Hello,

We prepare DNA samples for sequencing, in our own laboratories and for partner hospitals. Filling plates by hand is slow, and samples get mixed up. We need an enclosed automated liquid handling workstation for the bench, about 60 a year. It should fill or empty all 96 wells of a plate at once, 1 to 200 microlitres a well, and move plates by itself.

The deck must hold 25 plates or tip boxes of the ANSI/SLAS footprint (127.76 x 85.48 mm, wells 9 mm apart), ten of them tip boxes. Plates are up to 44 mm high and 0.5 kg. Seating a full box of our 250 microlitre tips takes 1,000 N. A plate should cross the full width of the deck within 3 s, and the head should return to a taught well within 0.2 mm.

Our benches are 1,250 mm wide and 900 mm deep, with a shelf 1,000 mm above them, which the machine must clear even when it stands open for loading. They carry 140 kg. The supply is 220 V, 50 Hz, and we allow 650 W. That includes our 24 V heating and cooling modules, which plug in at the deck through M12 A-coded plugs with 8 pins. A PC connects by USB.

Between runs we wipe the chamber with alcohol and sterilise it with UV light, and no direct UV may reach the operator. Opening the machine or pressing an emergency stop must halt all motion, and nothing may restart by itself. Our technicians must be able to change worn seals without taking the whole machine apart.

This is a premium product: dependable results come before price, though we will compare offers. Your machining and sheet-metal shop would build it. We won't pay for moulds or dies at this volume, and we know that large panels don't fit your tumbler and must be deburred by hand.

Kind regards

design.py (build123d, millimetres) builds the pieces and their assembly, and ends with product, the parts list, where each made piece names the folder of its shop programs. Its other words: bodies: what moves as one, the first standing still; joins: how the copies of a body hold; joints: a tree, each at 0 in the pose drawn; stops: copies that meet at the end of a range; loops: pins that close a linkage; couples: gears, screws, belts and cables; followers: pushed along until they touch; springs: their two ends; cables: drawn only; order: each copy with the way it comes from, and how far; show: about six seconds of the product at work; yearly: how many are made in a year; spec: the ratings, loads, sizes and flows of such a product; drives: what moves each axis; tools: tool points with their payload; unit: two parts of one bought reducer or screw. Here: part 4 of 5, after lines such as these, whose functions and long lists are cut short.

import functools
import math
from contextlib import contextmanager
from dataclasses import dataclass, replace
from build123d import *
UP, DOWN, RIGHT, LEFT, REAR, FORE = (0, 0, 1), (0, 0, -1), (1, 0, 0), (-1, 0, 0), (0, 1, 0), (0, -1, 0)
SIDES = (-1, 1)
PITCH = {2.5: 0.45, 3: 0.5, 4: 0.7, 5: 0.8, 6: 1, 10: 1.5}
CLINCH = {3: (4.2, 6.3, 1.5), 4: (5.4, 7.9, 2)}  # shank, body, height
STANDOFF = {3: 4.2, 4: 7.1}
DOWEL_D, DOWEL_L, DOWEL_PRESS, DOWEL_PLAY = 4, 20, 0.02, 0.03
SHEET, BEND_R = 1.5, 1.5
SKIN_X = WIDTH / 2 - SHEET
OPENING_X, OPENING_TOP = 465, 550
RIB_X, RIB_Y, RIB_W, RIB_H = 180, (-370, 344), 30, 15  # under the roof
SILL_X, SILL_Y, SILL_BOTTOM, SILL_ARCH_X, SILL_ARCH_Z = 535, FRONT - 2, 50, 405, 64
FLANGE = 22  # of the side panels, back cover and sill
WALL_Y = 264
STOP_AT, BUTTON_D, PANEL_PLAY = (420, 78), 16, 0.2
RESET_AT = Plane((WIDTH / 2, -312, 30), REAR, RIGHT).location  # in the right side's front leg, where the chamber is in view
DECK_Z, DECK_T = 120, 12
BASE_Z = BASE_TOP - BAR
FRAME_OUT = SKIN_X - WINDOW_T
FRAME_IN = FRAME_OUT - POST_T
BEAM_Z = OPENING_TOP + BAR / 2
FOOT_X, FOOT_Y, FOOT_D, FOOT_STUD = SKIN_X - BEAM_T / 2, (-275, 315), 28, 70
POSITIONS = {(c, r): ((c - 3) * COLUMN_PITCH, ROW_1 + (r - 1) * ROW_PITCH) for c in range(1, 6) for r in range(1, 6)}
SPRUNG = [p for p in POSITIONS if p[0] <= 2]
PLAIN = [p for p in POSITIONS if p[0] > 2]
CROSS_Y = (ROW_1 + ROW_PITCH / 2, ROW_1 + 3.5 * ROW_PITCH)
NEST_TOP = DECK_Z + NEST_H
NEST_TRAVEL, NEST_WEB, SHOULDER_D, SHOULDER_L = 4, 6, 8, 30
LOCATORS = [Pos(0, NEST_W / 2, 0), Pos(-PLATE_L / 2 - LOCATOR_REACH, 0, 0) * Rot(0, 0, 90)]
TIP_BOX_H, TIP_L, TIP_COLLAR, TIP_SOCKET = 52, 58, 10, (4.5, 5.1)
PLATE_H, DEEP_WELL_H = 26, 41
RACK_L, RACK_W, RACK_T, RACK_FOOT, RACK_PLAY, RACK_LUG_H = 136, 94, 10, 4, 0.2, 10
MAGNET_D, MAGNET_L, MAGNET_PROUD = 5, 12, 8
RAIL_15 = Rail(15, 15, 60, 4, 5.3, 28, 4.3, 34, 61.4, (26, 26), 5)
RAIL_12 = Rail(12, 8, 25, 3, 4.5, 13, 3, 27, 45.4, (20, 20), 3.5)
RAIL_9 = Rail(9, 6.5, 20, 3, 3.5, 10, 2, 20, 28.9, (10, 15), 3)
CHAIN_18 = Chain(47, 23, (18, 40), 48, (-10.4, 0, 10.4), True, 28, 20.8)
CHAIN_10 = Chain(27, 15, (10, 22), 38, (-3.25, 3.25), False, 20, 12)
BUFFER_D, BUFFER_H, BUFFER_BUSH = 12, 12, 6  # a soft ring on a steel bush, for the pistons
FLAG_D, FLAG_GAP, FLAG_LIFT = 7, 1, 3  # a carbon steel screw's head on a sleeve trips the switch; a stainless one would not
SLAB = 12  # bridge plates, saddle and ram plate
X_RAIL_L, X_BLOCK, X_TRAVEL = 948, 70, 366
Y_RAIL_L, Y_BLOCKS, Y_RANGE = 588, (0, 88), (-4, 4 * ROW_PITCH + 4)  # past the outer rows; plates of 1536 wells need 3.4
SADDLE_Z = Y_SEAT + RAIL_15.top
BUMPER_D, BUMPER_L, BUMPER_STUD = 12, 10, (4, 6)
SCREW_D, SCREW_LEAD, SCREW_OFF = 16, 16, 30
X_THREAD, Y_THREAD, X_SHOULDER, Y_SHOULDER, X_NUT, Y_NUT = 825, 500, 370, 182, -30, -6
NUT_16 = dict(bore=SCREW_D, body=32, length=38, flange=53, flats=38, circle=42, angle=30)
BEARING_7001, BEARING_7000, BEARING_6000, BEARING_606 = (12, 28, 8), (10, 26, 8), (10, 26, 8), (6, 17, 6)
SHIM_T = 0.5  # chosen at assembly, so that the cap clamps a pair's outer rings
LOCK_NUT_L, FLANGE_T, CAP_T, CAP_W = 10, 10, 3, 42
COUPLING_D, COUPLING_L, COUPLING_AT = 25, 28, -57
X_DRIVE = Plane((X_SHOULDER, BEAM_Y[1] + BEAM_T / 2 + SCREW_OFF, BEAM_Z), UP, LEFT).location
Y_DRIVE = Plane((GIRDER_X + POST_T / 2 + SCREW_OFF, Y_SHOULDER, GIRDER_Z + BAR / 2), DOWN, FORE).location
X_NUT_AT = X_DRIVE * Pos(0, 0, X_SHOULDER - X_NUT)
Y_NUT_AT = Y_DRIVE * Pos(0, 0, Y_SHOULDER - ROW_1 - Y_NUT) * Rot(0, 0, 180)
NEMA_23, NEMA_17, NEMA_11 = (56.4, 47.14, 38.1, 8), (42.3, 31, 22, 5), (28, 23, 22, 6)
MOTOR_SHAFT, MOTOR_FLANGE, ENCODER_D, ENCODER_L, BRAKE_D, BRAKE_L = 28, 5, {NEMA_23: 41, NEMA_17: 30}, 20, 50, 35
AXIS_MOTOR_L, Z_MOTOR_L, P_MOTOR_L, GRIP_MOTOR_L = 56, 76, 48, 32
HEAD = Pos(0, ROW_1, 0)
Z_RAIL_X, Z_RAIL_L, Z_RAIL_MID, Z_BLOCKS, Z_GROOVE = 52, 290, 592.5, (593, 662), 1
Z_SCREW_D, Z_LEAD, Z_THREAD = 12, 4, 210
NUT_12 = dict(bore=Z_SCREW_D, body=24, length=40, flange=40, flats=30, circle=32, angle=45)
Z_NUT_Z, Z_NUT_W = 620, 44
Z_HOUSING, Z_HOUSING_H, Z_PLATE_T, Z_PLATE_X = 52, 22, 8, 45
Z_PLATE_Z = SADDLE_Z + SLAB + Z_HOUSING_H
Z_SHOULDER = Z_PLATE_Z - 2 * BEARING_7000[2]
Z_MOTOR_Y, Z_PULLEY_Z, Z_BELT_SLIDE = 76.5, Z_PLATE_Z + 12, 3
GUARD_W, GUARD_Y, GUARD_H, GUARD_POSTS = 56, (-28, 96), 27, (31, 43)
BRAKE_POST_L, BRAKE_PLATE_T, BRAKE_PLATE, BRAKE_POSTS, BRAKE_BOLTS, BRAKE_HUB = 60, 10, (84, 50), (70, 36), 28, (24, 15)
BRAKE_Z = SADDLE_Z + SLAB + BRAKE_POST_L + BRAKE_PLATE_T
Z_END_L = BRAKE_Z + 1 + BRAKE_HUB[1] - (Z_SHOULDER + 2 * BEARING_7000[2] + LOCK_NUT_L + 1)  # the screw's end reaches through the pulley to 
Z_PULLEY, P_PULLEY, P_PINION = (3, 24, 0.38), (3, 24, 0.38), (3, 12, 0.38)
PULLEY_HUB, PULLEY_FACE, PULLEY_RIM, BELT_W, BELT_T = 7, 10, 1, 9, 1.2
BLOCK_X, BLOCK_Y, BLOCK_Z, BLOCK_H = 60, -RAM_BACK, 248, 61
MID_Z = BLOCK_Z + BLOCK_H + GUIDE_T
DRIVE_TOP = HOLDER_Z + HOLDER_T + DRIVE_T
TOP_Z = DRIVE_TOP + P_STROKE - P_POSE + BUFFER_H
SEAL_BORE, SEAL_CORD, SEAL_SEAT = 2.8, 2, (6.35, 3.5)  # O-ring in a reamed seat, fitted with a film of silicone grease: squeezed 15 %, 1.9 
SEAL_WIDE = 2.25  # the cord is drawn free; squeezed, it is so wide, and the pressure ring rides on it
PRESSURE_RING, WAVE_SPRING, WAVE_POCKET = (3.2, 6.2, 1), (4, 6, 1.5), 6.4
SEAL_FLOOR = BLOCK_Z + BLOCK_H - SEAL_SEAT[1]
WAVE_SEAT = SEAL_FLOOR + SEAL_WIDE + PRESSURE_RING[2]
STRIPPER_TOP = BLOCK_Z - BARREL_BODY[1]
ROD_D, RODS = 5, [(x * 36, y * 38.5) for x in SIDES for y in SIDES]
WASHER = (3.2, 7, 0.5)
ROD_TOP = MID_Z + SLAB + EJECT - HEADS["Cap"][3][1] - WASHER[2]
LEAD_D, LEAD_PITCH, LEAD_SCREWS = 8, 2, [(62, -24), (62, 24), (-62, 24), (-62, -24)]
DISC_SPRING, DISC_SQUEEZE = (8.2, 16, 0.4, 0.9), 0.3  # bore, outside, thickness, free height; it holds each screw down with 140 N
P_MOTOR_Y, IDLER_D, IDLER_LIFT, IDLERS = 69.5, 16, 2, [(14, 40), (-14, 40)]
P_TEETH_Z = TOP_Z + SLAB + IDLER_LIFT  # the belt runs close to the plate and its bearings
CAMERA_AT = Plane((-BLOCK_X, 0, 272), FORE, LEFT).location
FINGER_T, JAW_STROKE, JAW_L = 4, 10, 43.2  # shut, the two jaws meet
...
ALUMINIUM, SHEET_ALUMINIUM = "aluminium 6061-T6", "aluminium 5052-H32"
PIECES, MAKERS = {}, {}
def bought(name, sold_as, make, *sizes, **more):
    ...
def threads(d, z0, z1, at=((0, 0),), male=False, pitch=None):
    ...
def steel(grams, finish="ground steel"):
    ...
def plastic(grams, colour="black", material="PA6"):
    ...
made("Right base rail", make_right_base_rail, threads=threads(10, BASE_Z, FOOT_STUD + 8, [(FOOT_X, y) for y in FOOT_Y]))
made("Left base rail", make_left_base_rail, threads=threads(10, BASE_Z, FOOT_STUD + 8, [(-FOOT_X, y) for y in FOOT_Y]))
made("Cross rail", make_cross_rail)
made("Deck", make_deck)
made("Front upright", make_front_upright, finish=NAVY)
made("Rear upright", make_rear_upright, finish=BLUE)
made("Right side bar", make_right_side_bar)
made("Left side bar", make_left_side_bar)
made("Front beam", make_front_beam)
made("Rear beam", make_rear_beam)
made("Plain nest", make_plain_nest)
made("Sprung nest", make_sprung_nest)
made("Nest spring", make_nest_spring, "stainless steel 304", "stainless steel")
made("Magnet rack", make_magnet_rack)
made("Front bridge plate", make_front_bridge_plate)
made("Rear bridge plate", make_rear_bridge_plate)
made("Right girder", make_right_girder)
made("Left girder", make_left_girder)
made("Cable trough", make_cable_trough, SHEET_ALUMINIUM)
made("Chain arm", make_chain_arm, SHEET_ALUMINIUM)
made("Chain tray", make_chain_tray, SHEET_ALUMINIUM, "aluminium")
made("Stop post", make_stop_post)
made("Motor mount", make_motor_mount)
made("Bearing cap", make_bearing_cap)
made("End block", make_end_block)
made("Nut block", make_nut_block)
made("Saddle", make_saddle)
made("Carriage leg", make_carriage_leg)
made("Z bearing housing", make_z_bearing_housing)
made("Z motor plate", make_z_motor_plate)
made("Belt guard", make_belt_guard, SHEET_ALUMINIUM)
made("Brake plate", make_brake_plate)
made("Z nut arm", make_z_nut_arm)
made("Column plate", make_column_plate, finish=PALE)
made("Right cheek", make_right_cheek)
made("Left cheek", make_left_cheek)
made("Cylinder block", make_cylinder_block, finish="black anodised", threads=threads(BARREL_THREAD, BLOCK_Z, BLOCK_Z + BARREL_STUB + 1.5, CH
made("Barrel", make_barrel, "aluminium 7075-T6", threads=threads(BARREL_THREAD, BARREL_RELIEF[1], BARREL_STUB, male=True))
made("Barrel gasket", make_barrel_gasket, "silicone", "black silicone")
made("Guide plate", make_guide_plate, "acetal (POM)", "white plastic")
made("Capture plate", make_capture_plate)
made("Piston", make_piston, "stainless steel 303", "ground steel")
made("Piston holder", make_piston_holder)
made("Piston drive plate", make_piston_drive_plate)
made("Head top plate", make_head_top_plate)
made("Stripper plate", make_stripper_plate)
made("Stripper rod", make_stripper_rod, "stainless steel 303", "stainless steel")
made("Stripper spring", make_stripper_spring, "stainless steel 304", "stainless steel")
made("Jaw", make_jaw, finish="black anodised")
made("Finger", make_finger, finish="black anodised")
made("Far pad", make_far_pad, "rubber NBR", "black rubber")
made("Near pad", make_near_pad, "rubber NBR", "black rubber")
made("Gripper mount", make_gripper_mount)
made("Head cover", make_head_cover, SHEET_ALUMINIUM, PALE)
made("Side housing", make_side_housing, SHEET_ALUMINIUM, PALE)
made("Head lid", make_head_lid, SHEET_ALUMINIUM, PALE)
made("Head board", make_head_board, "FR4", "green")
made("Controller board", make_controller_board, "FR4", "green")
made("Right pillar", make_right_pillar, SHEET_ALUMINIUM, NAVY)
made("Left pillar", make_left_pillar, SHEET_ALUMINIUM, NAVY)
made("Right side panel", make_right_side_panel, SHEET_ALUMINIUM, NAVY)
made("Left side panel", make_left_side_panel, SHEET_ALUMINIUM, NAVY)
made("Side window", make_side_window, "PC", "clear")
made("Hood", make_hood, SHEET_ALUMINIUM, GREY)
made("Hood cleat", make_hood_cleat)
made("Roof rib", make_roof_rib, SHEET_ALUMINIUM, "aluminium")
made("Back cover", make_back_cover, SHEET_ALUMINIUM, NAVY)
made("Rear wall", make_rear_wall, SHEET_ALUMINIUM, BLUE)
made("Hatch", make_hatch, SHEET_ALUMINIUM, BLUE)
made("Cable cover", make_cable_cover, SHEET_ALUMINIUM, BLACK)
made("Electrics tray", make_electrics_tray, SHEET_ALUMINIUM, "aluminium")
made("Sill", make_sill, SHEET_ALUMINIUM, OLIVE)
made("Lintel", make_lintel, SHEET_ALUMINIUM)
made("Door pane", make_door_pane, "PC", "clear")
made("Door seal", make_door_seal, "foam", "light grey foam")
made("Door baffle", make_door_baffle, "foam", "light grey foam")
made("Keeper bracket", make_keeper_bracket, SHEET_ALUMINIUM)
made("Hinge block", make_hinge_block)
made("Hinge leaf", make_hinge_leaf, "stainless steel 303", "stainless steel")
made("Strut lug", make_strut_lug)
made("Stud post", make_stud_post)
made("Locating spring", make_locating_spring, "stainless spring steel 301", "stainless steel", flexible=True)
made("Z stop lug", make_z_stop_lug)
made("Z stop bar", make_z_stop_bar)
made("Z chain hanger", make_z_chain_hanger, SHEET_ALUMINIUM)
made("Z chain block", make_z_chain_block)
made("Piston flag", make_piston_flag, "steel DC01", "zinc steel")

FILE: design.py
for axis, rail, length, title, kg_a_metre, grams in (("X", RAIL_15, X_RAIL_L, "15", 1.45, 180), ("Y", RAIL_15, Y_RAIL_L, "15", 1.45, 180), ("Z", RAIL_12, Z_RAIL_L, "miniature 12, long", 0.65, 54), ("Jaw", RAIL_9, GRIP_RAIL_L, "miniature 9", 0.38, 16)):
    sold_as = f"profile rail and carriage {title}, {length:.0f} long, two carriages"
    bought(f"{axis} rail", sold_as, make_rail, rail, length, **steel(round(kg_a_metre * length)))
    bought(f"{axis} block", sold_as, make_rail_block, rail, **steel(grams), threads=threads(rail.screw, rail.top, rail.top - rail.thread_depth, square(*rail.holes)))
for axis, length in (("X", X_THREAD), ("Y", Y_THREAD)):
    sold_as = f"ball screw and nut 16 x 16, C5, thread {length} long, 7.1 kN"
    bought(f"{axis} ball screw", sold_as, make_ball_screw, SCREW_D, length, BEARING_7001[0], BEARING_7001[2], 10, 14, BEARING_6000[0], **steel(round(1.5 * length)), threads=threads(12, -16, -27, male=True, pitch=1))
    bought(f"{axis} ball nut", sold_as, make_ball_nut, NUT_16, **steel(228, "grey steel"))
sold_as = f"ball screw and nut 12 x 4, C5, thread {Z_THREAD} long, 8.8 kN"
bought("Z ball screw", sold_as, make_ball_screw, Z_SCREW_D, Z_THREAD, BEARING_7000[0], BEARING_7000[2], 8, Z_END_L, **steel(213), threads=threads(10, -16, -27, male=True, pitch=1))
bought("Z ball nut", sold_as, make_ball_nut, NUT_12, **steel(140, "grey steel"))
for title, sold_as, size, grams in (("Thrust bearing 7001", "angular contact ball bearing 7001, sealed", BEARING_7001, 22), ("Thrust bearing 7000", "angular contact ball bearing 7000, sealed", BEARING_7000, 19), ("Bearing 6000", "BEARING 6000", BEARING_6000, 19), ("Bearing 606", "deep groove ball bearing 606, shielded", BEARING_606, 6)):
    bought(f"{title} inner ring", sold_as, make_bearing_ring, size, True, **steel(0.3 * grams))
    bought(f"{title} outer ring", sold_as, make_bearing_ring, size, False, **steel(0.7 * grams))
for bore, outside in ((20, BEARING_7001[1]), (19, BEARING_7000[1])):
    bought(f"Shim {outside}", f"shim ring {bore} x {outside} x {SHIM_T}, DIN 988", make_ring, bore, outside - 0.1, SHIM_T, material="spring steel", finish="ground steel")
bought("Lock nut M12", "bearing lock nut M12 x 1", make_lock_nut, 12, 17, **steel(8, "blackened steel"), threads=threads(12, 0, LOCK_NUT_L, pitch=1))
bought("Lock nut M10", "bearing lock nut M10 x 1", make_lock_nut, 10, 15, **steel(7, "blackened steel"), threads=threads(10, 0, LOCK_NUT_L, pitch=1))
bought("Circlip", "external circlip DIN 471 10", make_circlip, material="spring steel", finish="blackened steel", grams=0.4, flexible=True)
bought("Coupling", "clamp shaft coupling 25 x 28, bores 8 and 10, 3 N m", make_coupling, material=ALUMINIUM, finish="aluminium", grams=30)
for title, face, length, rating, grams in (("Axis", NEMA_23, AXIS_MOTOR_L, "NEMA 23, 1.2 N m, 2.8 A", 690), ("Z", NEMA_23, Z_MOTOR_L, "NEMA 23, 1.9 N m, 2.8 A", 1000), ("Piston", NEMA_17, P_MOTOR_L, "NEMA 17, 0.55 N m, 1.7 A", 360)):
    sold_as = f"closed-loop stepper motor {rating}, 1000-line encoder"
    bought(f"{title} motor", sold_as, make_motor, face, length, material="laminated steel", finish="black paint", grams=grams, threads=threads(3, 0, -4.5, square(face[1])) if face == NEMA_17 else [])
    bought(f"{title} motor shaft", sold_as, make_motor_shaft, face, length, **steel(round(0.006 * face[3] ** 2 * (length + 24))))
    bought(f"{title} encoder", sold_as, make_can, ENCODER_D[face], ENCODER_L, **plastic(40))
sold_as = "spring-applied brake 24 V, 1 N m, with its hub, bore 8"
bought("Z brake", sold_as, make_brake, **steel(285, "zinc steel"))
bought("Brake hub", sold_as, make_brake_hub, **steel(45), threads=[{"male": False, "d": 3, "pitch": PITCH[3], "from": [NEMA_23[3] / 2, 0, PULLEY_HUB / 2], "to": [BRAKE_HUB[0] / 2, 0, PULLEY_HUB / 2]}])
sold_as = "lead screw stepper motor NEMA 11, 0.06 N m, 0.7 A, right- and left-hand screw 6 x 1 with two nuts"
bought("Grip motor", sold_as, make_motor, NEMA_11, GRIP_MOTOR_L, material="laminated steel", finish="black paint", grams=110, threads=threads(2.5, 0, -4.5, square(NEMA_11[1])))
bought("Grip screw", sold_as, make_grip_screw, **steel(26))
bought("Grip nut", sold_as, make_grip_nut, material="phosphor bronze", finish="bronze", grams=9)
sold_as = "lead screw Tr8 x 2 with machined ends and a brass nut"  # the controller takes up its backlash
bought("Lead screw", sold_as, make_lead_screw, material="stainless steel 304", finish="rolled steel", grams=32)
bought("Lead nut", sold_as, make_lead_nut, material="brass", finish="brass", grams=14)
bought("Disc spring", "disc spring DIN 2093 C, 16 x 8.2 x 0.4, 155 N", make_disc_spring, material="spring steel", finish="blackened steel", flexible=True)
# The motor's pulley guides the Z belt; the screw's has no upper flange, so that the belt slips over it
for title, pulley, bore, flanged, grams in (("Z pulley", Z_PULLEY, 8, True, 22), ("Z screw pulley", Z_PULLEY, 8, False, 21), ("Piston pulley", P_PULLEY, 6, True, 22), ("Piston pinion", P_PINION, 5, True, 5)):
    across = {"male": False, "d": 3, "pitch": PITCH[3], "from": [bore / 2, 0, PULLEY_HUB / 2], "to": [hub_radius(pulley), 0, PULLEY_HUB / 2]}
    sold_as = f"timing pulley {pulley[0]} mm pitch, {pulley[1]} teeth, 9 mm belt, bore {bore}" + ("" if flanged else ", without flange")
    bought(title, sold_as, make_pulley, pulley, bore, flanged, material=ALUMINIUM, finish="aluminium", grams=grams, threads=[across])
bought("Z belt", "timing belt HTD 3M, 9 wide, endless, 225 long", make_belt, Z_WHEELS, material="rubber", finish="black rubber", grams=6)
bought("Piston belt", "timing belt HTD 3M, 9 wide, endless, 492 long", make_belt, P_WHEELS, material="rubber", finish="black rubber", grams=10)
bought("Idler stud", f"ball-bearing belt idler {IDLER_D} x {PULLEY_FACE} on an M4 stud", make_idler_stud, **steel(3.5), threads=threads(4, 0, -8, male=True))
bought("Idler", PIECES["Idler stud"]["bought"], make_ring, 5, IDLER_D, PULLEY_FACE, **steel(11))
bought("Set screw M3x4", "ISO4026 M3x4", make_set_screw, 4)
bought("Set screw M3x8", "ISO4026 M3x8", make_set_screw, 8)
bought("Piston seal", f"ORING {SEAL_BORE}x{SEAL_CORD}", make_piston_seal, material="rubber FKM")
bought("Pressure ring", "acetal washer {} x {} x {}".format(*PRESSURE_RING), make_ring, *PRESSURE_RING, material="acetal (POM)", finish="white plastic")
bought("Wave spring", "crest-to-crest wave spring {} x {}, stainless, free length 3.5, 7 N at {}".format(*WAVE_SPRING), make_wave_spring, material="stainless spring steel 301", finish="stainless steel", grams=0.05)

bought("Dowel", "ISO2338 4x20", make_pin, DOWEL_D, DOWEL_L, 0.4)
bought("Hinge pin", f"ISO2338 {HINGE_PIN}x{HINGE_W}", make_pin, HINGE_PIN, HINGE_W, 0.4)
bought("Washer", "ISO7089 M3", make_ring, *WASHER)
bought("Magnet", f"MAGNET {MAGNET_D}x{MAGNET_L}", make_pin, MAGNET_D, MAGNET_L, 0.2)
bought("Foot nut", "ISO4032 M10", make_nut, 10, 16, 8.4)
bought("Earth stud", "STUD M4x10", make_earth_stud)
bought("Earth nut", "ISO4032 M4", make_nut, STUD[0], 7, 3.2)
for d in CLINCH:
    bought(f"Clinch nut M{d}", f"CLINCH M{d}", make_clinch_nut, d)
bought("Tray standoff", "STANDOFF M4x12", make_ring, 4, STANDOFF[4], TRAY_GAP + SHEET)
bought("Board standoff", "STANDOFF M3x8", make_ring, 3, STANDOFF[3], BOARD_LIFT)
for title, bore, outside, length in (("Motor spacer", 5.3, 10, Z_HOUSING_H), ("Brake spacer", 5.3, 10, BRAKE_POST_L), ("Guard spacer", 4.3, 8, GUARD_H), ("Board spacer", 3.2, 6, HEAD_BOARD_LIFT), ("Eye spacer", 8.2, 14, EYE_SPACER), ("Short flag sleeve", 4.3, FLAG_D, FLAG_LIFT)):
    bought(title, f"spacer sleeve {bore} x {outside} x {length}", make_ring, bore, outside, length, material=ALUMINIUM, finish="aluminium")
for title, size in (("Nest post", (SHOULDER_D, SHOULDER_L, 6, 11, 13, 5.5)), ("Lower strut pin", (STRUT_PIN, 20, STRUT_THREAD, 11, 13, 5.5)), ("Upper strut pin", (STRUT_PIN, EYE_W, STRUT_THREAD, 11, 13, 5.5))):
    bought(title, f"shoulder screw {size[0]} x {size[1]}, M{size[2]}, ISO 7379", make_shoulder_screw, *size, material="stainless steel 304", finish="stainless steel", threads=threads(size[2], 0, -size[3], male=True))
bought("Foot", "levelling foot M10, pad 28", make_foot, material="mild steel S235", finish="zinc steel", grams=60, threads=threads(10, 12, FOOT_STUD, male=True))
bought("Short buffer", f"polyurethane stop buffer {BUFFER_D} x {BUFFER_H} on a steel bush, for M4", make_buffer, **plastic(3, material="TPU"))
bought("Bumper", f"solid polyurethane bumper {BUMPER_D} x {BUMPER_L}, 90 Shore A, on an M4 stud", make_bumper, **plastic(3, material="TPU"), threads=threads(BUMPER_STUD[0], 0, -BUMPER_STUD[1], male=True))
for axis, chain, length, grams in (("X", CHAIN_18, 540, 12), ("Y", CHAIN_18, 380, 12), ("Z", CHAIN_10, 280, 4)):
    inner = f"{len(chain.dividers)} dividers" + " and a shelf" * chain.shelf
    bought(f"{axis} chain end", f"energy chain {chain.inside[0]} x {chain.inside[1]}, radius {chain.radius}, {length} long, with {inner} in every second link, end brackets and strain relief", make_chain_end, chain, **plastic(grams))
bought("Pane sleeve", "spacer sleeve 4.3 x 7 x 6, stainless", make_ring, *PANE_SLEEVE, material="stainless steel 304", finish="stainless steel")
bought("Pane washer", "large washer ISO 7093, 4.3 x 12 x 1", make_ring, *PANE_WASHER, material="stainless steel 304", finish="stainless steel")
bought("Home sensor", "flat inductive proximity switch 24 V, 2.5 mm, sensing at its end", make_home_sensor, **plastic(4, "orange"))
bought("Cable clip", "rubber-lined steel P clip for a bundle of 12, M4", make_cable_clip, material="mild steel S235", finish="black rubber", grams=7)
bought("Camera", "USB teaching camera 5 V 1 W with lens and a screened, high-flex USB 2.0 lead", make_camera, **plastic(40))
sold_as = "gas spring with eyes 6/15, stroke 100, length 336, 100 N"
bought("Gas spring rod", sold_as, make_strut_rod, **steel(40, "chrome"))
bought("Gas spring tube", sold_as, make_strut_tube, material="mild steel S235", finish="black paint", grams=90)
bought("Handle", "bow handle 128, M4", make_handle, material=ALUMINIUM, finish="aluminium", grams=38, threads=threads(4, 0, 10, [(s * HANDLE_SPAN / 2, 0) for s in SIDES]))
for title, sold_as in (("Door switch", "coded magnetic safety switch 24 V, two channels, sure to close within 8 mm"), ("Door keeper", "coded magnet for a safety switch")):
    bought(title, sold_as, make_door_switch, **plastic(12, "grey"), threads=threads(4, 0, DOOR_SWITCH[1], [(0, s * SWITCH_HOLES / 2) for s in SIDES]))
sold_as = "lit emergency stop 16 mm, mushroom 24, twist release, 2 NC, 24 V"
bought("Stop button", sold_as, make_stop_button, **plastic(12, "#e0402a"), threads=threads(16, 0, -14, male=True, pitch=1))
bought("Stop contacts", sold_as, make_stop_contacts, **plastic(15), threads=threads(16, 0, -14, pitch=1))
sold_as = "sealed stainless push button for a 16 mm hole, momentary, flush, with its nut"
bought("Reset button", sold_as, make_reset_button, material="stainless steel 304", finish="stainless steel", grams=16, threads=threads(BUTTON_D, 0, -15, male=True, pitch=1))
bought("Reset nut", sold_as, make_nut, BUTTON_D, 18, 3, material="brass", finish="nickel", grams=2.4, threads=threads(BUTTON_D, 0, 3, pitch=1))
sold_as = "sealed M12 panel socket, A-coded, 8 pins of 2 A, with its nut"  # IP67 with a plug or its cap
bought("Module socket", sold_as, make_module_socket, material="brass", finish="nickel", grams=20,
       threads=threads(PORT_THREAD[0], 0, -PORT_THREAD[1], male=True, pitch=1.5) + threads(PORT_PLUG[0], PORT_FLANGE[1], PORT_FLANGE[1] - PORT_PLUG[1], pitch=1))
bought("Module socket nut", sold_as, make_nut, PORT_THREAD[0], 19, 3, material="brass", finish="nickel", grams=2.8, threads=threads(PORT_THREAD[0], 0, 3, pitch=1.5))
bought("Socket cap", "sealing cap for an M12 socket, IP67", make_socket_cap, **plastic(1.5), threads=threads(PORT_PLUG[0], 0, -6, male=True, pitch=1))
for title, use in zip(SUPPLIES, ("logic and deck modules", "motion")):
    bought(title, f"enclosed power supply 230 V to 24 V, 14.6 A, 350 W, with terminal cover, for {use}", make_supply, material=SHEET_ALUMINIUM, finish="aluminium", grams=760, threads=threads(SUPPLY_SCREWS.d, 0, SUPPLY_THREAD, square(*SUPPLY_HOLES)))
bought("Stepper driver", "closed-loop stepper driver 24 V, 5 A peak, with enable and alarm-clear inputs and a separate supply input for its logic and encoder", make_module, DRIVER, DRIVER_SCREW, **plastic(280))
bought("Stop relay", "two-channel safety relay 24 V with monitored reset, one instant contact and two contacts 16 A that open 0.3 s later", make_module, RELAY, RELAY_SCREW, **plastic(190, "yellow"))
bought("Fuse block", "covered block for four blade fuses 5 A, 32 V, with a return bar", make_module, FUSES, FUSES_SCREW, **plastic(90))
bought("Fan", "fan 80 x 25, 24 V 2 W, with M4 inserts", make_fan, **plastic(80), threads=threads(4, 0, -10, square(FAN_HOLES)))
bought("Fan filter", "fan guard 80 with a washable dust mat", make_fan_filter, **plastic(15))
bought("Mains inlet", "IEC C14 inlet with two-pole switch, time-lag fuse 6.3 A and filter, 250 V", make_inlet, **plastic(90, material="PBT-GF30 V0"))
bought("USB socket", "panel socket USB type B with a two-port hub", make_usb_socket, **plastic(15))
bought("Earth tag", "ring terminal M4", make_earth_tag, material="copper", finish="tin", grams=1)
bought("Toothed washer", "toothed lock washer DIN 6797 A4.3", make_ring, *LOCK_WASHER, material="spring steel", finish="zinc steel")
for title, d in (("Grommet", WAY_D), ("Large grommet", RISER_D)):
    bought(title, f"push-in rubber grommet for a {d} hole in 1.5 sheet, bore {d - 3}", make_grommet, d, material="rubber", finish="black rubber")
bought("UV lamp", "UV tube fitting 420 long with ballast, 24 V 14 W", make_lamp, material="glass", finish="#b9a0ff plastic", grams=220)
bought("Work lamp", "LED light bar 24 V 6 W", make_lamp, **plastic(180, "white", "PC"))
bought("Tip box", "tip box for 96 tips, ANSI/SLAS footprint", make_tip_box, **plastic(60, material="PP"), prop=True)
bought("Tips", "96 pipette tips 250 microlitres on a refill wafer", make_tips, **plastic(35, "#c9b8ee", "PP"), prop=True)
bought("Well plate", "96-well plate 0.6 mL, ANSI/SLAS", make_well_plate, PLATE_H, **plastic(70, "#e6dcfa", "PP"), prop=True)
bought("Deep well plate", "96-well deep plate 1.2 mL, ANSI/SLAS", make_well_plate, DEEP_WELL_H, **plastic(95, "#e6dcfa", "PP"), prop=True)
bought("Sample plate", "96-well deep plate 1.2 mL, ANSI/SLAS, natural", make_well_plate, DEEP_WELL_H, **plastic(95, "#9a9cb4", "PP"), prop=True)


# ---------------------------------------------------------------- assembly

PLACES, BODIES, JOINS, STEPS = {}, {"frame": []}, [], [[]]
HERE = Location()


def place(name, body, *where):
    """Adds copies of a piece to a body, or each to its own of a list of bodies, and gives their names."""
    names = []
    for k, at in enumerate(where):
        PLACES.setdefault(name, []).append(at.location if isinstance(at, Plane) else at)
        names.append(f"{name}-{len(PLACES[name])}")
        BODIES.setdefault(body if isinstance(body, str) else body[k], []).append(names[-1])
    return names


def step(names, way, travel):
    STEPS[-1].append({"put": names, "from": list(way), "travel": travel})
    return names


def fit(name, body, where, way=UP, travel=80):
    return step(place(name, body, *(where if isinstance(where, list) else [where])), way, travel)


def drive(joint, body, frame=HERE):
    """Puts in the screws of a joint, side by side."""
    name, joint = f"{joint.head} screw M{joint.d}x{joint.length}", joint.on(frame)
    finish = "zinc steel" if (joint.head, joint.d, joint.length) == (FLAG_SCREW.head, FLAG_SCREW.d, FLAG_SCREW.length) else "stainless steel"  # the flags' size is bought in plated carbon steel
    bought(name, f"{'ISO4762' if joint.head == 'Cap' else 'ISO7380'} M{joint.d}x{joint.length}", make_screw, joint.head, joint.d, joint.length, finish=finish)
    names = []
    for way in dict.fromkeys(way for _, way in joint.spots):
        names += fit(name, body, [at for at, spot in zip(joint.places, joint.spots) if spot[1] == way], way, joint.length + 60)
    return names


def join(how, host, names):
    JOINS.extend([name, host, how] for name in names)


def pin(joint, host, body, frame=HERE):
    """Presses in the dowels of a joint."""
    joint = joint.on(frame)
    for way in dict.fromkeys(way for _, way in joint.spots):
        join("press", host, fit("Dowel", body, [at * Pos(0, 0, -joint.grip) for at, spot in zip(joint.places, joint.spots) if spot[1] == way], way, joint.length))


def side(joint, s):
    return replace(joint, spots=tuple(spot for spot in joint.spots if spot[0][0] * s > 0))


def clinch(joint, host, body="frame", frame=HERE):
    joint = joint.on(frame)
    join("press", host, fit(f"Clinch nut M{joint.d}", body, [at * Pos(0, 0, -joint.grip - 0.9) * Rot(180, 0, 0) for at in joint.places], [-v for v in joint.spots[0][1]], 10))


def screw_on(name, joint, body, where, frame=HERE):
    """Small parts that one screw or a pair holds, each coming along its own z."""
    for at in where:
        fit(name, body, frame * at, heading(frame * at, UP), 30)
        drive(joint.on(at), body, frame)


def bumpers(body, where, frame=HERE):
    for at in where:
        fit("Bumper", body, frame * at, heading(at, UP), 15)


def grommets(name, host, *where):
    for at in where:
        join("snap", host, fit(name, "frame", at, heading(at, UP), 10))


def earth_tag(at):
    fit("Toothed washer", "frame", at, heading(at, UP), 12)
    fit("Earth tag", "frame", at * Pos(0, 0, LOCK_WASHER[2]), heading(at, UP), 12)


def earth(host, *where):
    for at in where:
        join("press", host, fit("Earth stud", "frame", at * Pos(0, 0, -SHEET), heading(at, DOWN), 15))
        earth_tag(at)
        fit("Earth nut", "frame", at * Pos(0, 0, LOCK_WASHER[2] + TAG_T), heading(at, UP), 12)


def bearing(title, fixed, turning, at, way):
    return step(place(f"{title} outer ring", fixed, at) + place(f"{title} inner ring", turning, at), way, 40)


def motor(title, fixed, turning, at, length, way):
    names = place(f"{title} motor", fixed, at) + place(f"{title} motor shaft", turning, at)
    return step(names + place(f"{title} encoder", fixed, at * Pos(0, 0, -length)), way, 60)


def pulley(name, body, at, bore):
    length = 4 if bore == 5 else 8
    fit(name, body, at, UP, 30)
    fit(f"Set screw M3x{length}", body, at * Plane((bore / 2 - 0.5 + length, 0, PULLEY_HUB / 2), z_dir=RIGHT).location, heading(at, RIGHT), 12)


def belt(name, body, at):
    STEPS[-1].append({"put": place(name, body, at), "in_place": "wound"})


@contextmanager
def aside(name, way, travel):
    STEPS.append([])
    yield
    steps = STEPS.pop()
    STEPS[-1].append({"group": name, "steps": steps})
    step(["@" + name], way, travel)


def screw_drive(axis, fixed, moving, at, nut_at, length, face):
    """Motor mount, bearings, ball screw, coupling and motor of X or Y."""
    turning, out, along, back = f"{axis.lower()} screw", heading(at, REAR), heading(at, UP), heading(at, DOWN)
    fit("Motor mount", fixed, at, out)
    drive(MOUNT_SCREWS, fixed, at)
    fit("Shim 28", fixed, at * Pos(0, 0, -2 * BEARING_7001[2] - SHIM_T), along, 40)
    for k in (2, 1):
        bearing("Thrust bearing 7001", fixed, turning, at * Pos(0, 0, -k * BEARING_7001[2]), along)
    fit("Bearing cap", fixed, at, along, 20)
    drive(CAP_SCREWS, fixed, at)
    with aside(f"{axis} screw", along, 60):
        step(place(f"{axis} ball screw", turning, at) + place(f"{axis} ball nut", moving, nut_at), UP, 60)
        fit("Nut block", moving, nut_at, along, length)
        drive(NUT_16_SCREWS, moving, nut_at)
        bearing("Bearing 6000", fixed, turning, at * Pos(0, 0, length), along)
        clip = place("Circlip", turning, at * Pos(0, 0, length + BEARING_6000[2]))
        STEPS[-1].append({"put": clip, "in_place": "opened"})
    fit("End block", fixed, at * Pos(0, 0, length), along, 25)
    drive(END_BLOCK_SCREWS, fixed, at * Pos(0, 0, length))
    fit("Lock nut M12", turning, at * Pos(0, 0, -2 * BEARING_7001[2] - LOCK_NUT_L), back, 60)
    coupling = fit("Coupling", turning, at * Pos(0, 0, COUPLING_AT), back, 50)
    shaft = motor("Axis", fixed, turning, face, AXIS_MOTOR_L, back)[1]
    drive(AXIS_MOTOR_SCREWS, fixed, face)
    join("clamp", coupling[0], [shaft, f"{axis} ball screw-1"])


def rails(axis, fixed, moving, where, joint, blocks, frame=HERE, slide=None):
    """Rails are screwed down first; their blocks then slide on, the far ones first."""
    fit(f"{axis} rail", fixed, [frame * at for at in where], heading(where[0], UP), 40)
    drive(joint, fixed, frame)
    for k in (0, 1):
        fit(f"{axis} block", moving if isinstance(moving, str) else moving[k], blocks[k::2], heading(where[0], RIGHT), slide)


def build_frame():
    fit("Cross rail", "frame", [Pos(0, y - CROSS_Y[0], 0) for y in CROSS_Y])
    fit("Right base rail", "frame", HERE, RIGHT)
    fit("Left base rail", "frame", HERE, LEFT)
    drive(CROSS_SCREWS, "frame")
    feet = [Pos(s * FOOT_X, y, 0) for s in SIDES for y in FOOT_Y]
    for k, at in enumerate(feet, 1):
        with aside(f"foot {k}", DOWN, 40):
            fit("Foot", "frame", at)
            fit("Foot nut", "frame", at * Pos(0, 0, BASE_Z - 8.4), UP, 40)
    fit("Deck", "frame", HERE)
    drive(DECK_SCREWS, "frame")
    for name in ("Front upright", "Rear upright"):
        fit(name, "frame", [HERE, Pos(-2 * POST_X, 0, 0)])
    drive(POST_FOOT_SCREWS, "frame")
    fit("Stud post", "frame", [Plane((s * FRAME_IN, *STRUT_FOOT), z_dir=(-s, 0, 0)) for s in SIDES], FORE, 40)
    drive(STUD_POST_SCREWS, "frame")
    pin(NEST_DOWELS, "Deck-1", "frame")
    fit("Plain nest", "frame", [Pos(*POSITIONS[p], DECK_Z) for p in PLAIN])
    drive(NEST_SCREWS, "frame")
    posts = [Pos(POSITIONS[p][0] + x, POSITIONS[p][1] + y, DECK_Z) for p in SPRUNG for x, y in NEST_POSTS]
    fit("Nest spring", "frame", posts)
    for c, r in SPRUNG:
        body, at = f"nest {c}{r}", Pos(*POSITIONS[c, r], DECK_Z)
        with aside(body, UP, 80):
            fit("Sprung nest", body, at)
            for locator in LOCATORS:
                fit("Locating spring", body, at * locator, heading(locator, REAR), 10)
            drive(LOCATOR_SCREWS.on(*LOCATORS), body, at)
    fit("Nest post", "frame", posts)
    with aside("top frame", UP, 100):
        fit("Front beam", "frame", HERE)
        fit("Rear beam", "frame", HERE)
        fit("Right side bar", "frame", HERE, RIGHT)
        fit("Left side bar", "frame", HERE, LEFT)
        drive(BEAM_SCREWS, "frame")
    drive(POST_TOP_SCREWS, "frame")
    hinges = [DOOR_SHUT * Pos(x, 0, 0) for x in HINGES]
    fit("Hinge block", "frame", hinges, FORE)
    drive(HINGE_SCREWS.on(*hinges), "frame")
    fit("Hood cleat", "frame", CLEATS, FORE)
    drive(CLEAT_SCREW.on(*CLEATS), "frame")
    for s, name in zip(SIDES, ("Work lamp", "UV lamp")):
        fit(name, "frame", Plane((s * FRAME_IN, LAMP_Y, BEAM_Z), REAR, (-s, 0, 0)), (-s, 0, 0))
    drive(LAMP_SCREWS, "frame")
    rails("X", "frame", "bridge", X_RAILS, X_RAIL_SCREWS, X_BLOCKS_AT, slide=620)
    screw_on("Stop post", STOP_SCREW, "frame", X_STOPS)
    screw_on("Home sensor", SENSOR_SCREW, "frame", [X_SENSOR])
    screw_drive("X", "frame", "bridge", X_DRIVE, X_NUT_AT, X_THREAD, X_MOTOR_AT)
    earth_tag(BEAM_EARTH)
    drive(EARTH_SCREW, "frame", BEAM_EARTH)


def build_cylinders():
    """The block with all that comes out with it when the seals are changed."""
    fit("Cylinder block", "ram", HEAD)
    fit("Barrel gasket", "ram", HEAD, DOWN, 10)
    fit("Barrel", "ram", [HEAD * Pos(x, y, BLOCK_Z) for x, y in CHANNELS], DOWN, 15)
    for name, z in (("Piston seal", SEAL_FLOOR + SEAL_CORD / 2), ("Pressure ring", SEAL_FLOOR + SEAL_WIDE), ("Wave spring", WAVE_SEAT)):
        fit(name, "ram", [HEAD * Pos(x, y, z) for x, y in CHANNELS], UP, 5)
    pin(BLOCK_DOWELS, "Cylinder block-1", "ram", HEAD)
    fit("Guide plate", "ram", HEAD, UP, 20)
    fit("Stripper spring", "stripper", [HEAD * Pos(x, y, MID_Z) for x, y in RODS], UP, 20)
    with aside("stripper", DOWN, 100):
        fit("Stripper plate", "stripper", HEAD)
        fit("Stripper rod", "stripper", [HEAD * Pos(x, y, STRIPPER_TOP) for x, y in RODS], UP, 10)
        drive(STRIPPER_SCREWS, "stripper", HEAD)
    fit("Washer", "stripper", [HEAD * Pos(x, y, ROD_TOP) for x, y in RODS], UP, 10)
    drive(ROD_TOP_SCREWS, "stripper", HEAD)
    screw_on("Camera", CAMERA_SCREW, "ram", [CAMERA_AT], HEAD)
    build_gripper()


def build_piston_drive():
    pin(MID_DOWELS, fit("Capture plate", "ram", HEAD)[0], "ram", HEAD)
    spindles = [(f"piston screw {k}", HEAD * Pos(x, y, 0)) for k, (x, y) in enumerate(LEAD_SCREWS, 1)]
    for body, at in spindles:
        bearing("Bearing 606", "ram", body, at * Pos(0, 0, MID_Z + SLAB - BEARING_606[2]), UP)
    with aside("pistons", UP, 70):
        fit("Piston holder", "pistons", HEAD)
        fit("Piston", "pistons", [HEAD * Pos(x, y, PISTON_SEAT) for x, y in CHANNELS], UP, 75)
        fit("Piston drive plate", "pistons", HEAD, UP, 10)
        drive(HOLDER_SCREWS, "pistons", HEAD)
        screw_on("Short buffer", BUFFER_SCREW, "pistons", P_BUFFERS, HEAD)
        fit("Piston flag", "pistons", HEAD, REAR, 10)
        drive(P_FLAG_SCREWS, "pistons", HEAD)
        for body, at in spindles:
            step(place("Lead screw", body, at * Pos(0, 0, MID_Z + SLAB)) + place("Lead nut", "pistons", at * Pos(0, 0, DRIVE_TOP)), UP, 60)
        drive(LEAD_NUT_SCREWS, "pistons", HEAD)
    for body, at in spindles:
        bearing("Bearing 606", "ram", body, at * Pos(0, 0, LEAD_SHOULDER), UP)
    fit("Disc spring", "ram", [at * Pos(0, 0, LEAD_SHOULDER + BEARING_606[2] - DISC_SQUEEZE / 2) for _, at in spindles], UP, 40)
    with aside("top plate", UP, 100):  # a clamp holds it down on the disc springs until the cheeks are on their dowels
        pin(TOP_DOWELS, fit("Head top plate", "ram", HEAD)[0], "ram", HEAD)
        with aside("piston motor", DOWN, 60):
            motor("Piston", "ram", "piston rotor", HEAD * Pos(0, P_MOTOR_Y, TOP_Z), P_MOTOR_L, DOWN)
            pulley("Piston pinion", "piston rotor", HEAD * Pos(0, P_MOTOR_Y, P_TEETH_Z - PULLEY_RIM - PULLEY_HUB), NEMA_17[3])
        drive(P_MOTOR_SCREWS, "ram", HEAD)
        for k, (x, y) in enumerate(IDLERS, 1):
            step(place("Idler stud", "ram", HEAD * Pos(x, y, TOP_Z + SLAB)) + place("Idler", f"idler {k}", HEAD * Pos(x, y, P_TEETH_Z)), UP, 30)
    for body, at in spindles:
        pulley("Piston pulley", body, at * Pos(0, 0, LEAD_TOP) * Rot(180, 0, 0), BEARING_606[0])
    belt("Piston belt", "ram", HEAD * Pos(0, 0, P_TEETH_Z + (PULLEY_FACE - BELT_W) / 2))


def build_gripper():
    jaws = {-1: "front jaw", 1: "rear jaw"}
    at = {s: HEAD * Pos(0, s * JAW_MID, 0) for s in SIDES}
    rails("Jaw", "ram", list(jaws.values()), [GRIP_RAIL], GRIP_RAIL_SCREWS, [at[s] * GRIP_RAIL for s in SIDES], HEAD, 100)
    with aside("gripper drive", REAR, 110):
        fit("Gripper mount", "ram", HEAD)
        nuts = [HEAD * GRIP_MOTOR_AT * Pos(0, 0, GRIP_FACE - s * JAW_MID) for s in SIDES]
        step(place("Grip motor", "ram", HEAD * GRIP_MOTOR_AT) + place("Grip screw", "grip screw", HEAD * GRIP_MOTOR_AT) + place("Grip nut", list(jaws.values()), *nuts), REAR, 110)
        drive(GRIP_MOTOR_SCREWS, "ram", HEAD)
    drive(GRIP_MOUNT_SCREWS, "ram", HEAD)
    for s, body in jaws.items():
        if s < 0:
            fit("Jaw", body, at[s], RIGHT, 30)
        else:
            with aside(body, RIGHT, 30):
                fit("Jaw", body, at[s])
                screw_on("Short flag sleeve", FLAG_SCREW, body, [JAW_FLAG], at[s])
        drive(JAW_SCREWS, body, at[s])
        with aside(f"{body} finger", (0, s, 0), 30):
            finger = fit("Finger", body, at[s] * Pos(0, s * (JAW_L + FINGER_T) / 2, 0))
            for k, (kind, thickness) in zip(SIDES, PAD_T.items()):
                join("glue", finger[0], fit(f"{kind} pad", body, at[s] * Pos(k * PRONG_X, s * (JAW_L - thickness) / 2, 0), (0, -s, 0), 10))
        drive(FINGER_SCREWS[s], body, at[s])

def build_ram():
    build_piston_drive()
    with aside("right cheek", RIGHT, 80):
        fit("Right cheek", "ram", HEAD)
        screw_on("Home sensor", SENSOR_SCREW, "ram", [GRIP_SENSOR], HEAD)
        fit("Board spacer", "ram", HEAD * P_SENSOR * Pos(0, 0, -HEAD_BOARD_LIFT), LEFT, 30)
        screw_on("Home sensor", P_SENSOR_SCREW, "ram", [P_SENSOR], HEAD)
        fit("Z chain block", "ram", HEAD, REAR, 30)
        drive(CHAIN_BLOCK_SCREWS, "ram", HEAD)
        fit("Z chain end", "ram", HEAD * Z_CHAIN[1], REAR, 30)
        drive(Z_CHAIN_SCREWS[1], "ram", HEAD)
    with aside("left cheek", LEFT, 80):
        fit("Left cheek", "ram", HEAD)
        screw_on("Short flag sleeve", FLAG_SCREW, "ram", [Z_FLAG], HEAD)
    drive(MID_SCREWS, "ram", HEAD)
    drive(TOP_SCREWS, "ram", HEAD)
    with aside("column", FORE, 100):
        pin(CHEEK_DOWELS, fit("Column plate", "ram", HEAD)[0], "ram", HEAD)
        rails("Z", "ram", "carriage", Z_RAILS, Z_RAIL_SCREWS, [HEAD * at for at in Z_BLOCKS_AT], HEAD, 200)
        fit("Z nut arm", "ram", HEAD, REAR)
        drive(Z_ARM_SCREWS, "ram", HEAD)
    drive(CHEEK_SCREWS, "ram", HEAD)
    with aside("lid", REAR, 150):
        lid = fit("Head lid", "ram", HEAD)[0]
        for joint in (LID_SCREWS, LID_CLIP_SCREW.on(LID_CLIP)):
            clinch(joint, lid, "ram", HEAD)
    drive(LID_SCREWS, "ram", HEAD)
    drive(LID_TOP_SCREWS, "ram", HEAD)
    screw_on("Cable clip", LID_CLIP_SCREW, "ram", [LID_CLIP], HEAD)
    screw_on("Cable clip", CHEEK_CLIP_SCREW, "ram", [CHEEK_CLIP], HEAD)
    fit("Board spacer", "ram", [HEAD * HEAD_BOARD_AT * Pos(x, y, -HEAD_BOARD_LIFT) for x, y in board_holes(HEAD_BOARD)], LEFT, 30)
    fit("Head board", "ram", HEAD * HEAD_BOARD_AT, LEFT, 30)
    drive(HEAD_BOARD_SCREWS, "ram", HEAD)
    fit("Head cover", "ram", HEAD, LEFT, 200)
    fit("Side housing", "ram", HEAD, RIGHT, 100)
    for joint in (COVER_SCREWS, HOUSING_SCREWS, COVER_REAR_SCREWS):
        drive(joint, "ram", HEAD)
    with aside("cylinders", DOWN, 120):
        build_cylinders()
    drive(BLOCK_SCREWS, "ram", HEAD)


def build_z_drive():
    screw = HEAD * Pos(0, 0, Z_SHOULDER) * Rot(180, 0, 0)
    step(place("Z ball screw", "z screw", screw) + place("Z ball nut", "ram", HEAD * Pos(0, 0, Z_NUT_Z) * Rot(180, 0, 0)), UP, 220)
    drive(NUT_12_SCREWS, "ram", HEAD)
    fit("Z bearing housing", "carriage", HEAD)
    fit("Shim 26", "carriage", HEAD * Pos(0, 0, Z_SHOULDER - SHIM_T))
    for k in (0, 1):
        bearing("Thrust bearing 7000", "carriage", "z screw", HEAD * Pos(0, 0, Z_SHOULDER + k * BEARING_7000[2]), UP)
    fit("Lock nut M10", "z screw", screw * Pos(0, 0, -2 * BEARING_7000[2] - LOCK_NUT_L), UP, 40)
    fit("Motor spacer", "carriage", [HEAD * Pos(x, y, SADDLE_Z + SLAB) for x, y in Z_SPACERS])
    with aside("Z motor", UP, 180):
        fit("Z motor plate", "carriage", HEAD)
        motor("Z", "carriage", "z rotor", HEAD * Z_MOTOR_AT, Z_MOTOR_L, DOWN)
        drive(AXIS_MOTOR_SCREWS.on(Z_MOTOR_AT), "carriage", HEAD)
    drive(Z_PLATE_SCREWS, "carriage", HEAD)
    for name, body, y in (("Z screw pulley", "z screw", 0), ("Z pulley", "z rotor", Z_MOTOR_Y)):
        pulley(name, body, HEAD * Pos(0, y, Z_PULLEY_Z), NEMA_23[3])
    belt("Z belt", "carriage", HEAD * Pos(0, 0, Z_PULLEY_Z + BELT_LIFT))
    fit("Guard spacer", "carriage", [HEAD * Pos(0, y, Z_PLATE_Z + Z_PLATE_T) for y in GUARD_POSTS])
    fit("Belt guard", "carriage", HEAD)
    drive(GUARD_SCREWS, "carriage", HEAD)
    fit("Brake spacer", "carriage", [HEAD * Pos(x, y, SADDLE_Z + SLAB) for x, y in square(*BRAKE_POSTS)])
    fit("Brake plate", "carriage", HEAD)
    drive(BRAKE_POST_SCREWS, "carriage", HEAD)
    pulley("Brake hub", "z screw", HEAD * Pos(0, 0, BRAKE_Z + 1), NEMA_23[3])
    fit("Z brake", "carriage", HEAD * BRAKE_AT)
    drive(BRAKE_SCREWS, "carriage", HEAD)


def build_hanger():
    """It goes on after the ram, as it stands behind the screws of the right Z blocks."""
    with aside("hanger", REAR, 120):
        hanger = fit("Z chain hanger", "carriage", HEAD)[0]
        for joint in (HANGER_SCREWS, Z_CHAIN_SCREWS[0], HANGER_CLIP_SCREW.on(*HANGER_CLIPS)):
            clinch(joint, hanger, "carriage", HEAD)
        fit("Z chain end", "carriage", HEAD * Z_CHAIN[0], FORE, 30)
        drive(Z_CHAIN_SCREWS[0], "carriage", HEAD)
        screw_on("Cable clip", HANGER_CLIP_SCREW, "carriage", HANGER_CLIPS, HEAD)
    drive(HANGER_SCREWS, "carriage", HEAD)


def build_gantry():
    with aside("gantry", UP, 460):
        for name, joints in (("Front bridge plate", [FRONT_DOWELS]), ("Rear bridge plate", [REAR_DOWELS, X_DATUMS])):
            plate = fit(name, "bridge", HERE)[0]
            for joint in joints:
                pin(joint, plate, "bridge")
        bumpers("bridge", X_BUMPERS)
        fit("Right girder", "bridge", HERE)
        fit("Left girder", "bridge", HERE)
        drive(GIRDER_SCREWS, "bridge")
        rails("Y", "bridge", "carriage", Y_RAILS, Y_RAIL_SCREWS, [HEAD * at for at in Y_BLOCKS_AT], slide=620)
        screw_on("Stop post", STOP_SCREW, "bridge", Y_STOPS)
        with aside("trough", LEFT, 80):
            clinch(Y_CHAIN_SCREWS[0], fit("Cable trough", "bridge", HERE)[0], "bridge")
        drive(TROUGH_SCREWS, "bridge")
        drive(WEB_SCREWS, "bridge")
        fit("Y chain end", "bridge", Y_CHAIN[0])
        drive(Y_CHAIN_SCREWS[0], "bridge")
        screw_on("Home sensor", SENSOR_SCREW, "bridge", [Y_SENSOR])
        screw_drive("Y", "bridge", "carriage", Y_DRIVE, Y_NUT_AT, Y_THREAD, Y_MOTOR_AT)
        with aside("carriage", UP, 200):
            saddle = fit("Saddle", "carriage", HEAD)[0]
            for joint in (LEG_DOWELS, Y_DATUMS):
                pin(joint, saddle, "carriage", HEAD)
            bumpers("carriage", Y_BUMPERS + Z_TOP_BUMPERS, HEAD)
            for s, hand, at in zip(SIDES, ("left", "right"), STOP_LUGS):
                with aside(f"{hand} leg", DOWN, 80):
                    fit("Carriage leg", "carriage", HEAD * Pos((s - 1) * Z_RAIL_X, 0, 0))
                    fit("Z stop lug", "carriage", HEAD * at, (-s, 0, 0), 20)
                    drive(STOP_LUG_SCREWS, "carriage", HEAD * at)
                    if s < 0:
                        screw_on("Home sensor", SENSOR_SCREW, "carriage", [Z_SENSOR], HEAD)
            drive(LEG_SCREWS, "carriage", HEAD)
        drive(Y_BLOCK_SCREWS, "carriage", HEAD)
        drive(NUT_BLOCK_SCREWS, "carriage", Y_NUT_AT)
        fit("Y chain end", "carriage", HEAD * Y_CHAIN[1])
        drive(Y_CHAIN_SCREWS[1], "carriage", HEAD)
        with aside("ram", DOWN, 220):
            build_ram()
        drive(Z_BLOCK_SCREWS, "carriage", HEAD)
        with aside("stop bar", UP, 60):
            fit("Z stop bar", "ram", HEAD)
            bumpers("ram", Z_LOW_BUMPERS, HEAD)
        drive(STOP_BAR_SCREWS, "ram", HEAD)
        build_z_drive()
        build_hanger()
    drive(X_BLOCK_SCREWS, "bridge")
    drive(NUT_BLOCK_SCREWS, "bridge", X_NUT_AT)
    with aside("chain arm", REAR, 30):
        clinch(X_CHAIN_SCREWS[1], fit("Chain arm", "bridge", HERE)[0], "bridge")
        fit("X chain end", "bridge", X_CHAIN[1])
        drive(X_CHAIN_SCREWS[1], "bridge")
    drive(ARM_SCREWS, "bridge")


def build_electrics():
    with aside("rear wall", REAR, 130):
        wall = fit("Rear wall", "frame", HERE)[0]
        for joint in (HATCH_SCREWS, CABLE_COVER_SCREWS, BAY_SCREWS):
            clinch(joint, wall)
        earth(wall, WALL_EARTH)
        grommets("Grommet", wall, *WALL_GROMMETS)
        grommets("Large grommet", wall, *LID_GROMMETS)
        fit("Module socket", "frame", PORTS, FORE, 30)
        fit("Module socket nut", "frame", [at * Pos(0, 0, -SHEET) * Rot(180, 0, 0) for at in PORTS], REAR, 30)
        fit("Socket cap", "frame", [at * Pos(0, 0, PORT_FLANGE[1]) for at in PORTS], FORE, 15)
        fit("Hatch", "frame", [HERE, Pos(0, 2 * WALL_Y - SHEET, 0) * Rot(0, 0, 180)], FORE)
        drive(HATCH_SCREWS, "frame")
        with aside("tray", REAR, 120):
            tray = fit("Electrics tray", "frame", HERE)[0]
            for joint in MODULE_SCREWS:
                clinch(joint, tray)
            earth(tray, *TRAY_EARTHS)
            join("press", tray, fit("Tray standoff", "frame", [Plane((x, TRAY_Y + SHEET, z), z_dir=FORE) for (x, _, z), _ in TRAY_SCREWS.spots], REAR, 20))
            join("press", tray, fit("Board standoff", "frame", [on_tray(*BOARD_AT, -SHEET) * Pos(x, y, 0) for x, y in board_holes(BOARD)], FORE, 20))
            for name, at in SUPPLIES.items():
                fit(name, "frame", on_tray(*at), REAR)
            fit("Stepper driver", "frame", [on_tray(*at) for at in DRIVERS], REAR)
            fit("Stop relay", "frame", on_tray(*RELAY_AT), REAR)
            fit("Fuse block", "frame", [on_tray(*FUSES_AT), on_tray(*MODULE_FUSES_AT)], REAR)
            fit("Controller board", "frame", on_tray(*BOARD_AT, BOARD_LIFT - SHEET), REAR)
            for joint in (SUPPLY_SCREWS, *MODULE_SCREWS, BOARD_SCREWS):
                drive(joint, "frame")
        drive(TRAY_SCREWS, "frame")
        fit("Cable cover", "frame", HERE, FORE)
        drive(CABLE_COVER_SCREWS, "frame")
    drive(WALL_SCREWS, "frame")


def build_chain_tray():
    with aside("chain tray", REAR, 80):
        tray = fit("Chain tray", "frame", HERE)[0]
        for joint in (*(side(CHAIN_TRAY_SCREWS, s) for s in SIDES), X_CHAIN_SCREWS[0]):
            clinch(joint, tray)
        grommets("Large grommet", tray, TRAY_GROMMET)
        fit("X chain end", "frame", X_CHAIN[0])
        drive(X_CHAIN_SCREWS[0], "frame")
    STEPS[-1][-1] = {"put": ["@chain tray"], "path": [[FLANGE + 4, 0, 0], [0, 80, 0]]}  # round the left panel's flange


def build_enclosure():
    fit("Side window", "frame", HERE, RIGHT)
    fit("Side window", "frame", Pos(-FRAME_OUT - SKIN_X, 0, 0), LEFT)
    for s, hand in zip(SIDES, ("Left", "Right")):
        with aside(f"{hand} pillar".lower(), FORE, 60):
            fit(f"{hand} pillar", "frame", HERE)
            fit("Door switch", "frame", SWITCHES[s], REAR, 40)
            drive(SWITCH_SCREW, "frame", SWITCHES[s])
        with aside(f"{hand} side panel".lower(), (s, 0, 0), 60):
            panel = fit(f"{hand} side panel", "frame", HERE)[0]
            clinch(side(ROOF_SCREWS, s), panel)
            clinch(side(BACK_SCREWS, s), panel)
            earth(panel, PANEL_EARTHS[s])
            if s > 0:
                fit("Reset button", "frame", RESET_AT, RIGHT, 40)
                fit("Reset nut", "frame", RESET_AT * Pos(0, 0, -SHEET) * Rot(180, 0, 0), LEFT, 40)
        for joint in (PILLAR_SCREWS, PANEL_SCREWS, SKIRT_SCREWS):
            drive(side(joint, s), "frame")
        if s < 0:
            build_chain_tray()
        drive(side(CHAIN_TRAY_SCREWS, s), "frame")
    with aside("sill", FORE, 80):
        fit("Sill", "frame", HERE)
        fit("Stop button", "frame", front_view(SILL_Y).location * Pos(*STOP_AT), FORE, 20)
        fit("Stop contacts", "frame", front_view(SILL_Y + SHEET).location * Pos(*STOP_AT), REAR, 30)
    drive(SILL_SCREWS, "frame")
    with aside("back cover", REAR, 60):
        cover = fit("Back cover", "frame", HERE)[0]
        clinch(SOCKET_SCREWS, cover)
        clinch(ROOF_REAR_SCREWS, cover)
        fit("Fan filter", "frame", on_back(*FAN_AT), REAR, 30)
        fit("Fan", "frame", on_back(*FAN_AT) * Pos(0, 0, -SHEET), FORE, 30)
        fit("Mains inlet", "frame", on_back(*INLET_AT), REAR, 60)
        fit("USB socket", "frame", on_back(*USB_AT), REAR, 60)
        drive(FAN_SCREWS, "frame")
        earth(cover, COVER_EARTH)
        drive(SOCKET_SCREWS, "frame")
    drive(BACK_SCREWS, "frame")
    drive(BAY_SCREWS, "frame")
    with aside("hood", FORE, 760):
        hood = fit("Hood", "frame", HERE)[0]
        earth(hood, HOOD_EARTH)
        for s, hand in zip(SIDES, ("left", "right")):
            with aside(f"{hand} rib", DOWN, 30):
                clinch(side(RIB_SCREWS, s), fit("Roof rib", "frame", Pos((s - 1) * RIB_X, 0, 0))[0])
        drive(RIB_SCREWS, "frame")
    for joint in (ROOF_SCREWS, ROOF_REAR_SCREWS, HOOD_SCREWS):
        drive(joint, "frame")
    fit("Lintel", "frame", HERE, DOWN, 20)
    drive(LINTEL_SCREWS, "frame")


def build_door():
    inside, outside = heading(DOOR, REAR), heading(DOOR, FORE)
    with aside("door", FORE, 60):
        pane = fit("Door pane", "door", DOOR)[0]
        join("glue", pane, fit("Door seal", "door", DOOR, inside, 20))
        join("glue", pane, fit("Door baffle", "door", [DOOR, DOOR * Pos(BAFFLE + 2 - 2 * OPENING_X, 0, 0)], inside, 20))
        fit("Hinge leaf", "door", [DOOR * Pos(x, 0, 0) for x in HINGES], inside, 30)
        fit("Strut lug", "door", [DOOR * Pos(s * LUG_X_AT, 0, 0) for s in SIDES], inside, 30)
        for hand, at in zip(("left", "right"), KEEPERS):
            with aside(f"{hand} keeper", inside, 30):
                clinch(BRACKET_SCREW, fit("Keeper bracket", "door", DOOR * at)[0], "door", DOOR * at)
                screw_on("Door keeper", KEEPER_SCREW, "door", [at], DOOR)
        fit("Handle", "door", DOOR * Plane((0, -DOOR_T / 2, HANDLE_Z), RIGHT, FORE).location, outside, 30)
        for joint in PANE_SCREWS:
            way = heading(DOOR, joint.spots[0][1])
            fit("Pane sleeve", "door", [DOOR * at * Pos(0, 0, -PANE_WASHER[2] - DOOR_T) for at in joint.places], way, 15)
            fit("Pane washer", "door", [DOOR * at * Pos(0, 0, -PANE_WASHER[2]) for at in joint.places], way, 15)
            drive(joint, "door", DOOR)
    for k, x in enumerate(HINGES, 1):
        join("press", f"Hinge block-{k}", fit("Hinge pin", "frame", DOOR_SHUT * side_view(x - HINGE_W / 2).location, RIGHT if x <= 0 else LEFT, 35))
    for s, hand in zip(SIDES, ("left", "right")):
        strut = Plane((s * STRUT_X, *STRUT_FOOT), STRUT_LINE, RIGHT)
        fit("Eye spacer", "frame", Plane((s * OPENING_X, *STRUT_FOOT), z_dir=(-s, 0, 0)), FORE, 50)
        step(place("Gas spring rod", f"{hand} strut rod", strut) + place("Gas spring tube", f"{hand} strut tube", strut), (0, -0.8, -0.6), 60)
        fit("Lower strut pin", "frame", Plane((s * (OPENING_X + SHEET), *STRUT_FOOT), z_dir=(-s, 0, 0)), (-s, 0, 0), 40)
        fit("Upper strut pin", "door", DOOR * Plane((s * (LUG_X_AT + LUG_T / 2), *STRUT_EYE), z_dir=(s, 0, 0)).location, (s, 0, 0), 30)


def load_deck():
    for k, (c, r) in enumerate(SPRUNG, 1):
        if (c, r) != (1, 2):
            at = Pos(*POSITIONS[c, r], NEST_TOP)
            with aside(f"tip box {c}{r}", UP, 8):
                box = fit("Tip box", f"nest {c}{r}", at)
                join("rests", f"Sprung nest-{k}", box)
                if (c, r) != (1, 3):
                    join("rests", box[0], fit("Tips", f"nest {c}{r}", at * Pos(0, 0, TIP_BOX_H), UP, 55))
    for k, (c, r) in enumerate(PLAIN, 1):
        at = Pos(*POSITIONS[c, r], NEST_TOP)
        if (c, r) == (3, 3):
            with aside("magnet rack", UP, 8):
                rack = fit("Magnet rack", "frame", at)
                join("glue", rack[0], fit("Magnet", "frame", [at * Pos(x, y, RACK_T + MAGNET_PROUD - MAGNET_L) for x, y in MAGNETS], UP, 10))
            join("rests", f"Plain nest-{k}", rack)
            join("rests", rack[0], fit("Well plate", "frame", at * Pos(0, 0, RACK_T), UP, 12))
        elif c > 3 or r == 1:
            join("rests", f"Plain nest-{k}", fit({(3, 1): "Sample plate", (5, 5): "Deep well plate"}.get((c, r), "Well plate"), "frame", at, UP, 8))


build_frame()
load_deck()
build_gantry()
build_electrics()
build_enclosure()
build_door()

def copies(name):
    piece = MAKERS[name]()
    return [at * piece for at in PLACES[name]]


if __name__ == "__main__":
    assembly = Compound(children=[
        *copies("Right base rail"),  # Right base rail
        *copies("Left base rail"),  # Left base rail
        *copies("Cross rail"),  # Cross rail
        *copies("Deck"),  # Deck
        *copies("Front upright"),  # Front upright
        *copies("Rear upright"),  # Rear upright
        *copies("Right side bar"),  # Right side bar
        *copies("Left side bar"),  # Left side bar
        *copies("Front beam"),  # Front beam
        *copies("Rear beam"),  # Rear beam
        *copies("Plain nest"),  # Plain nest
        *copies("Sprung nest"),  # Sprung nest
        *copies("Nest spring"),  # Nest spring
        *copies("Magnet rack"),  # Magnet rack
        *copies("Front bridge plate"),  # Front bridge plate
        *copies("Rear bridge plate"),  # Rear bridge plate
        *copies("Right girder"),  # Right girder
        *copies("Left girder"),  # Left girder
        *copies("Cable trough"),  # Cable trough
        *copies("Chain arm"),  # Chain arm
        *copies("Chain tray"),  # Chain tray
        *copies("Stop post"),  # Stop post
        *copies("Motor mount"),  # Motor mount
        *copies("Bearing cap"),  # Bearing cap
        *copies("End block"),  # End block
        *copies("Nut block"),  # Nut block
        *copies("Saddle"),  # Saddle
        *copies("Carriage leg"),  # Carriage leg
        *copies("Z bearing housing"),  # Z bearing housing
        *copies("Z motor plate"),  # Z motor plate
        *copies("Belt guard"),  # Belt guard
        *copies("Brake plate"),  # Brake plate
        *copies("Z nut arm"),  # Z nut arm
        *copies("Column plate"),  # Column plate
        *copies("Right cheek"),  # Right cheek
        *copies("Left cheek"),  # Left cheek
        *copies("Cylinder block"),  # Cylinder block
        *copies("Barrel"),  # Barrel
        *copies("Barrel gasket"),  # Barrel gasket
        *copies("Guide plate"),  # Guide plate
        *copies("Capture plate"),  # Capture plate
        *copies("Piston"),  # Piston
        *copies("Piston holder"),  # Piston holder
        *copies("Piston drive plate"),  # Piston drive plate
        *copies("Head top plate"),  # Head top plate
        *copies("Stripper plate"),  # Stripper plate
        *copies("Stripper rod"),  # Stripper rod
        *copies("Stripper spring"),  # Stripper spring
        *copies("Jaw"),  # Jaw
        *copies("Finger"),  # Finger
        *copies("Far pad"),  # Far pad
        *copies("Near pad"),  # Near pad
        *copies("Gripper mount"),  # Gripper mount
        *copies("Head cover"),  # Head cover
        *copies("Side housing"),  # Side housing
        *copies("Head lid"),  # Head lid
        *copies("Head board"),  # Head board
        *copies("Controller board"),  # Controller board
        *copies("Right pillar"),  # Right pillar
        *copies("Left pillar"),  # Left pillar
        *copies("Right side panel"),  # Right side panel
        *copies("Left side panel"),  # Left side panel
        *copies("Side window"),  # Side window
        *copies("Hood"),  # Hood
        *copies("Hood cleat"),  # Hood cleat
        *copies("Roof rib"),  # Roof rib
        *copies("Back cover"),  # Back cover
        *copies("Rear wall"),  # Rear wall
        *copies("Hatch"),  # Hatch
        *copies("Cable cover"),  # Cable cover
        *copies("Electrics tray"),  # Electrics tray
        *copies("Sill"),  # Sill
        *copies("Lintel"),  # Lintel
        *copies("Door pane"),  # Door pane
        *copies("Door seal"),  # Door seal
        *copies("Door baffle"),  # Door baffle
        *copies("Keeper bracket"),  # Keeper bracket
        *copies("Hinge block"),  # Hinge block
        *copies("Hinge leaf"),  # Hinge leaf
        *copies("Strut lug"),  # Strut lug
        *copies("Stud post"),  # Stud post
        *copies("Locating spring"),  # Locating spring
        *copies("Z stop lug"),  # Z stop lug
        *copies("Z stop bar"),  # Z stop bar
        *copies("Z chain hanger"),  # Z chain hanger
        *copies("Z chain block"),  # Z chain block
        *copies("Piston flag"),  # Piston flag
        *copies("X rail"),  # X rail
        *copies("X block"),  # X block
        *copies("Y rail"),  # Y rail
        *copies("Y block"),  # Y block
        *copies("Z rail"),  # Z rail
        *copies("Z block"),  # Z block
        *copies("Jaw rail"),  # Jaw rail
        *copies("Jaw block"),  # Jaw block
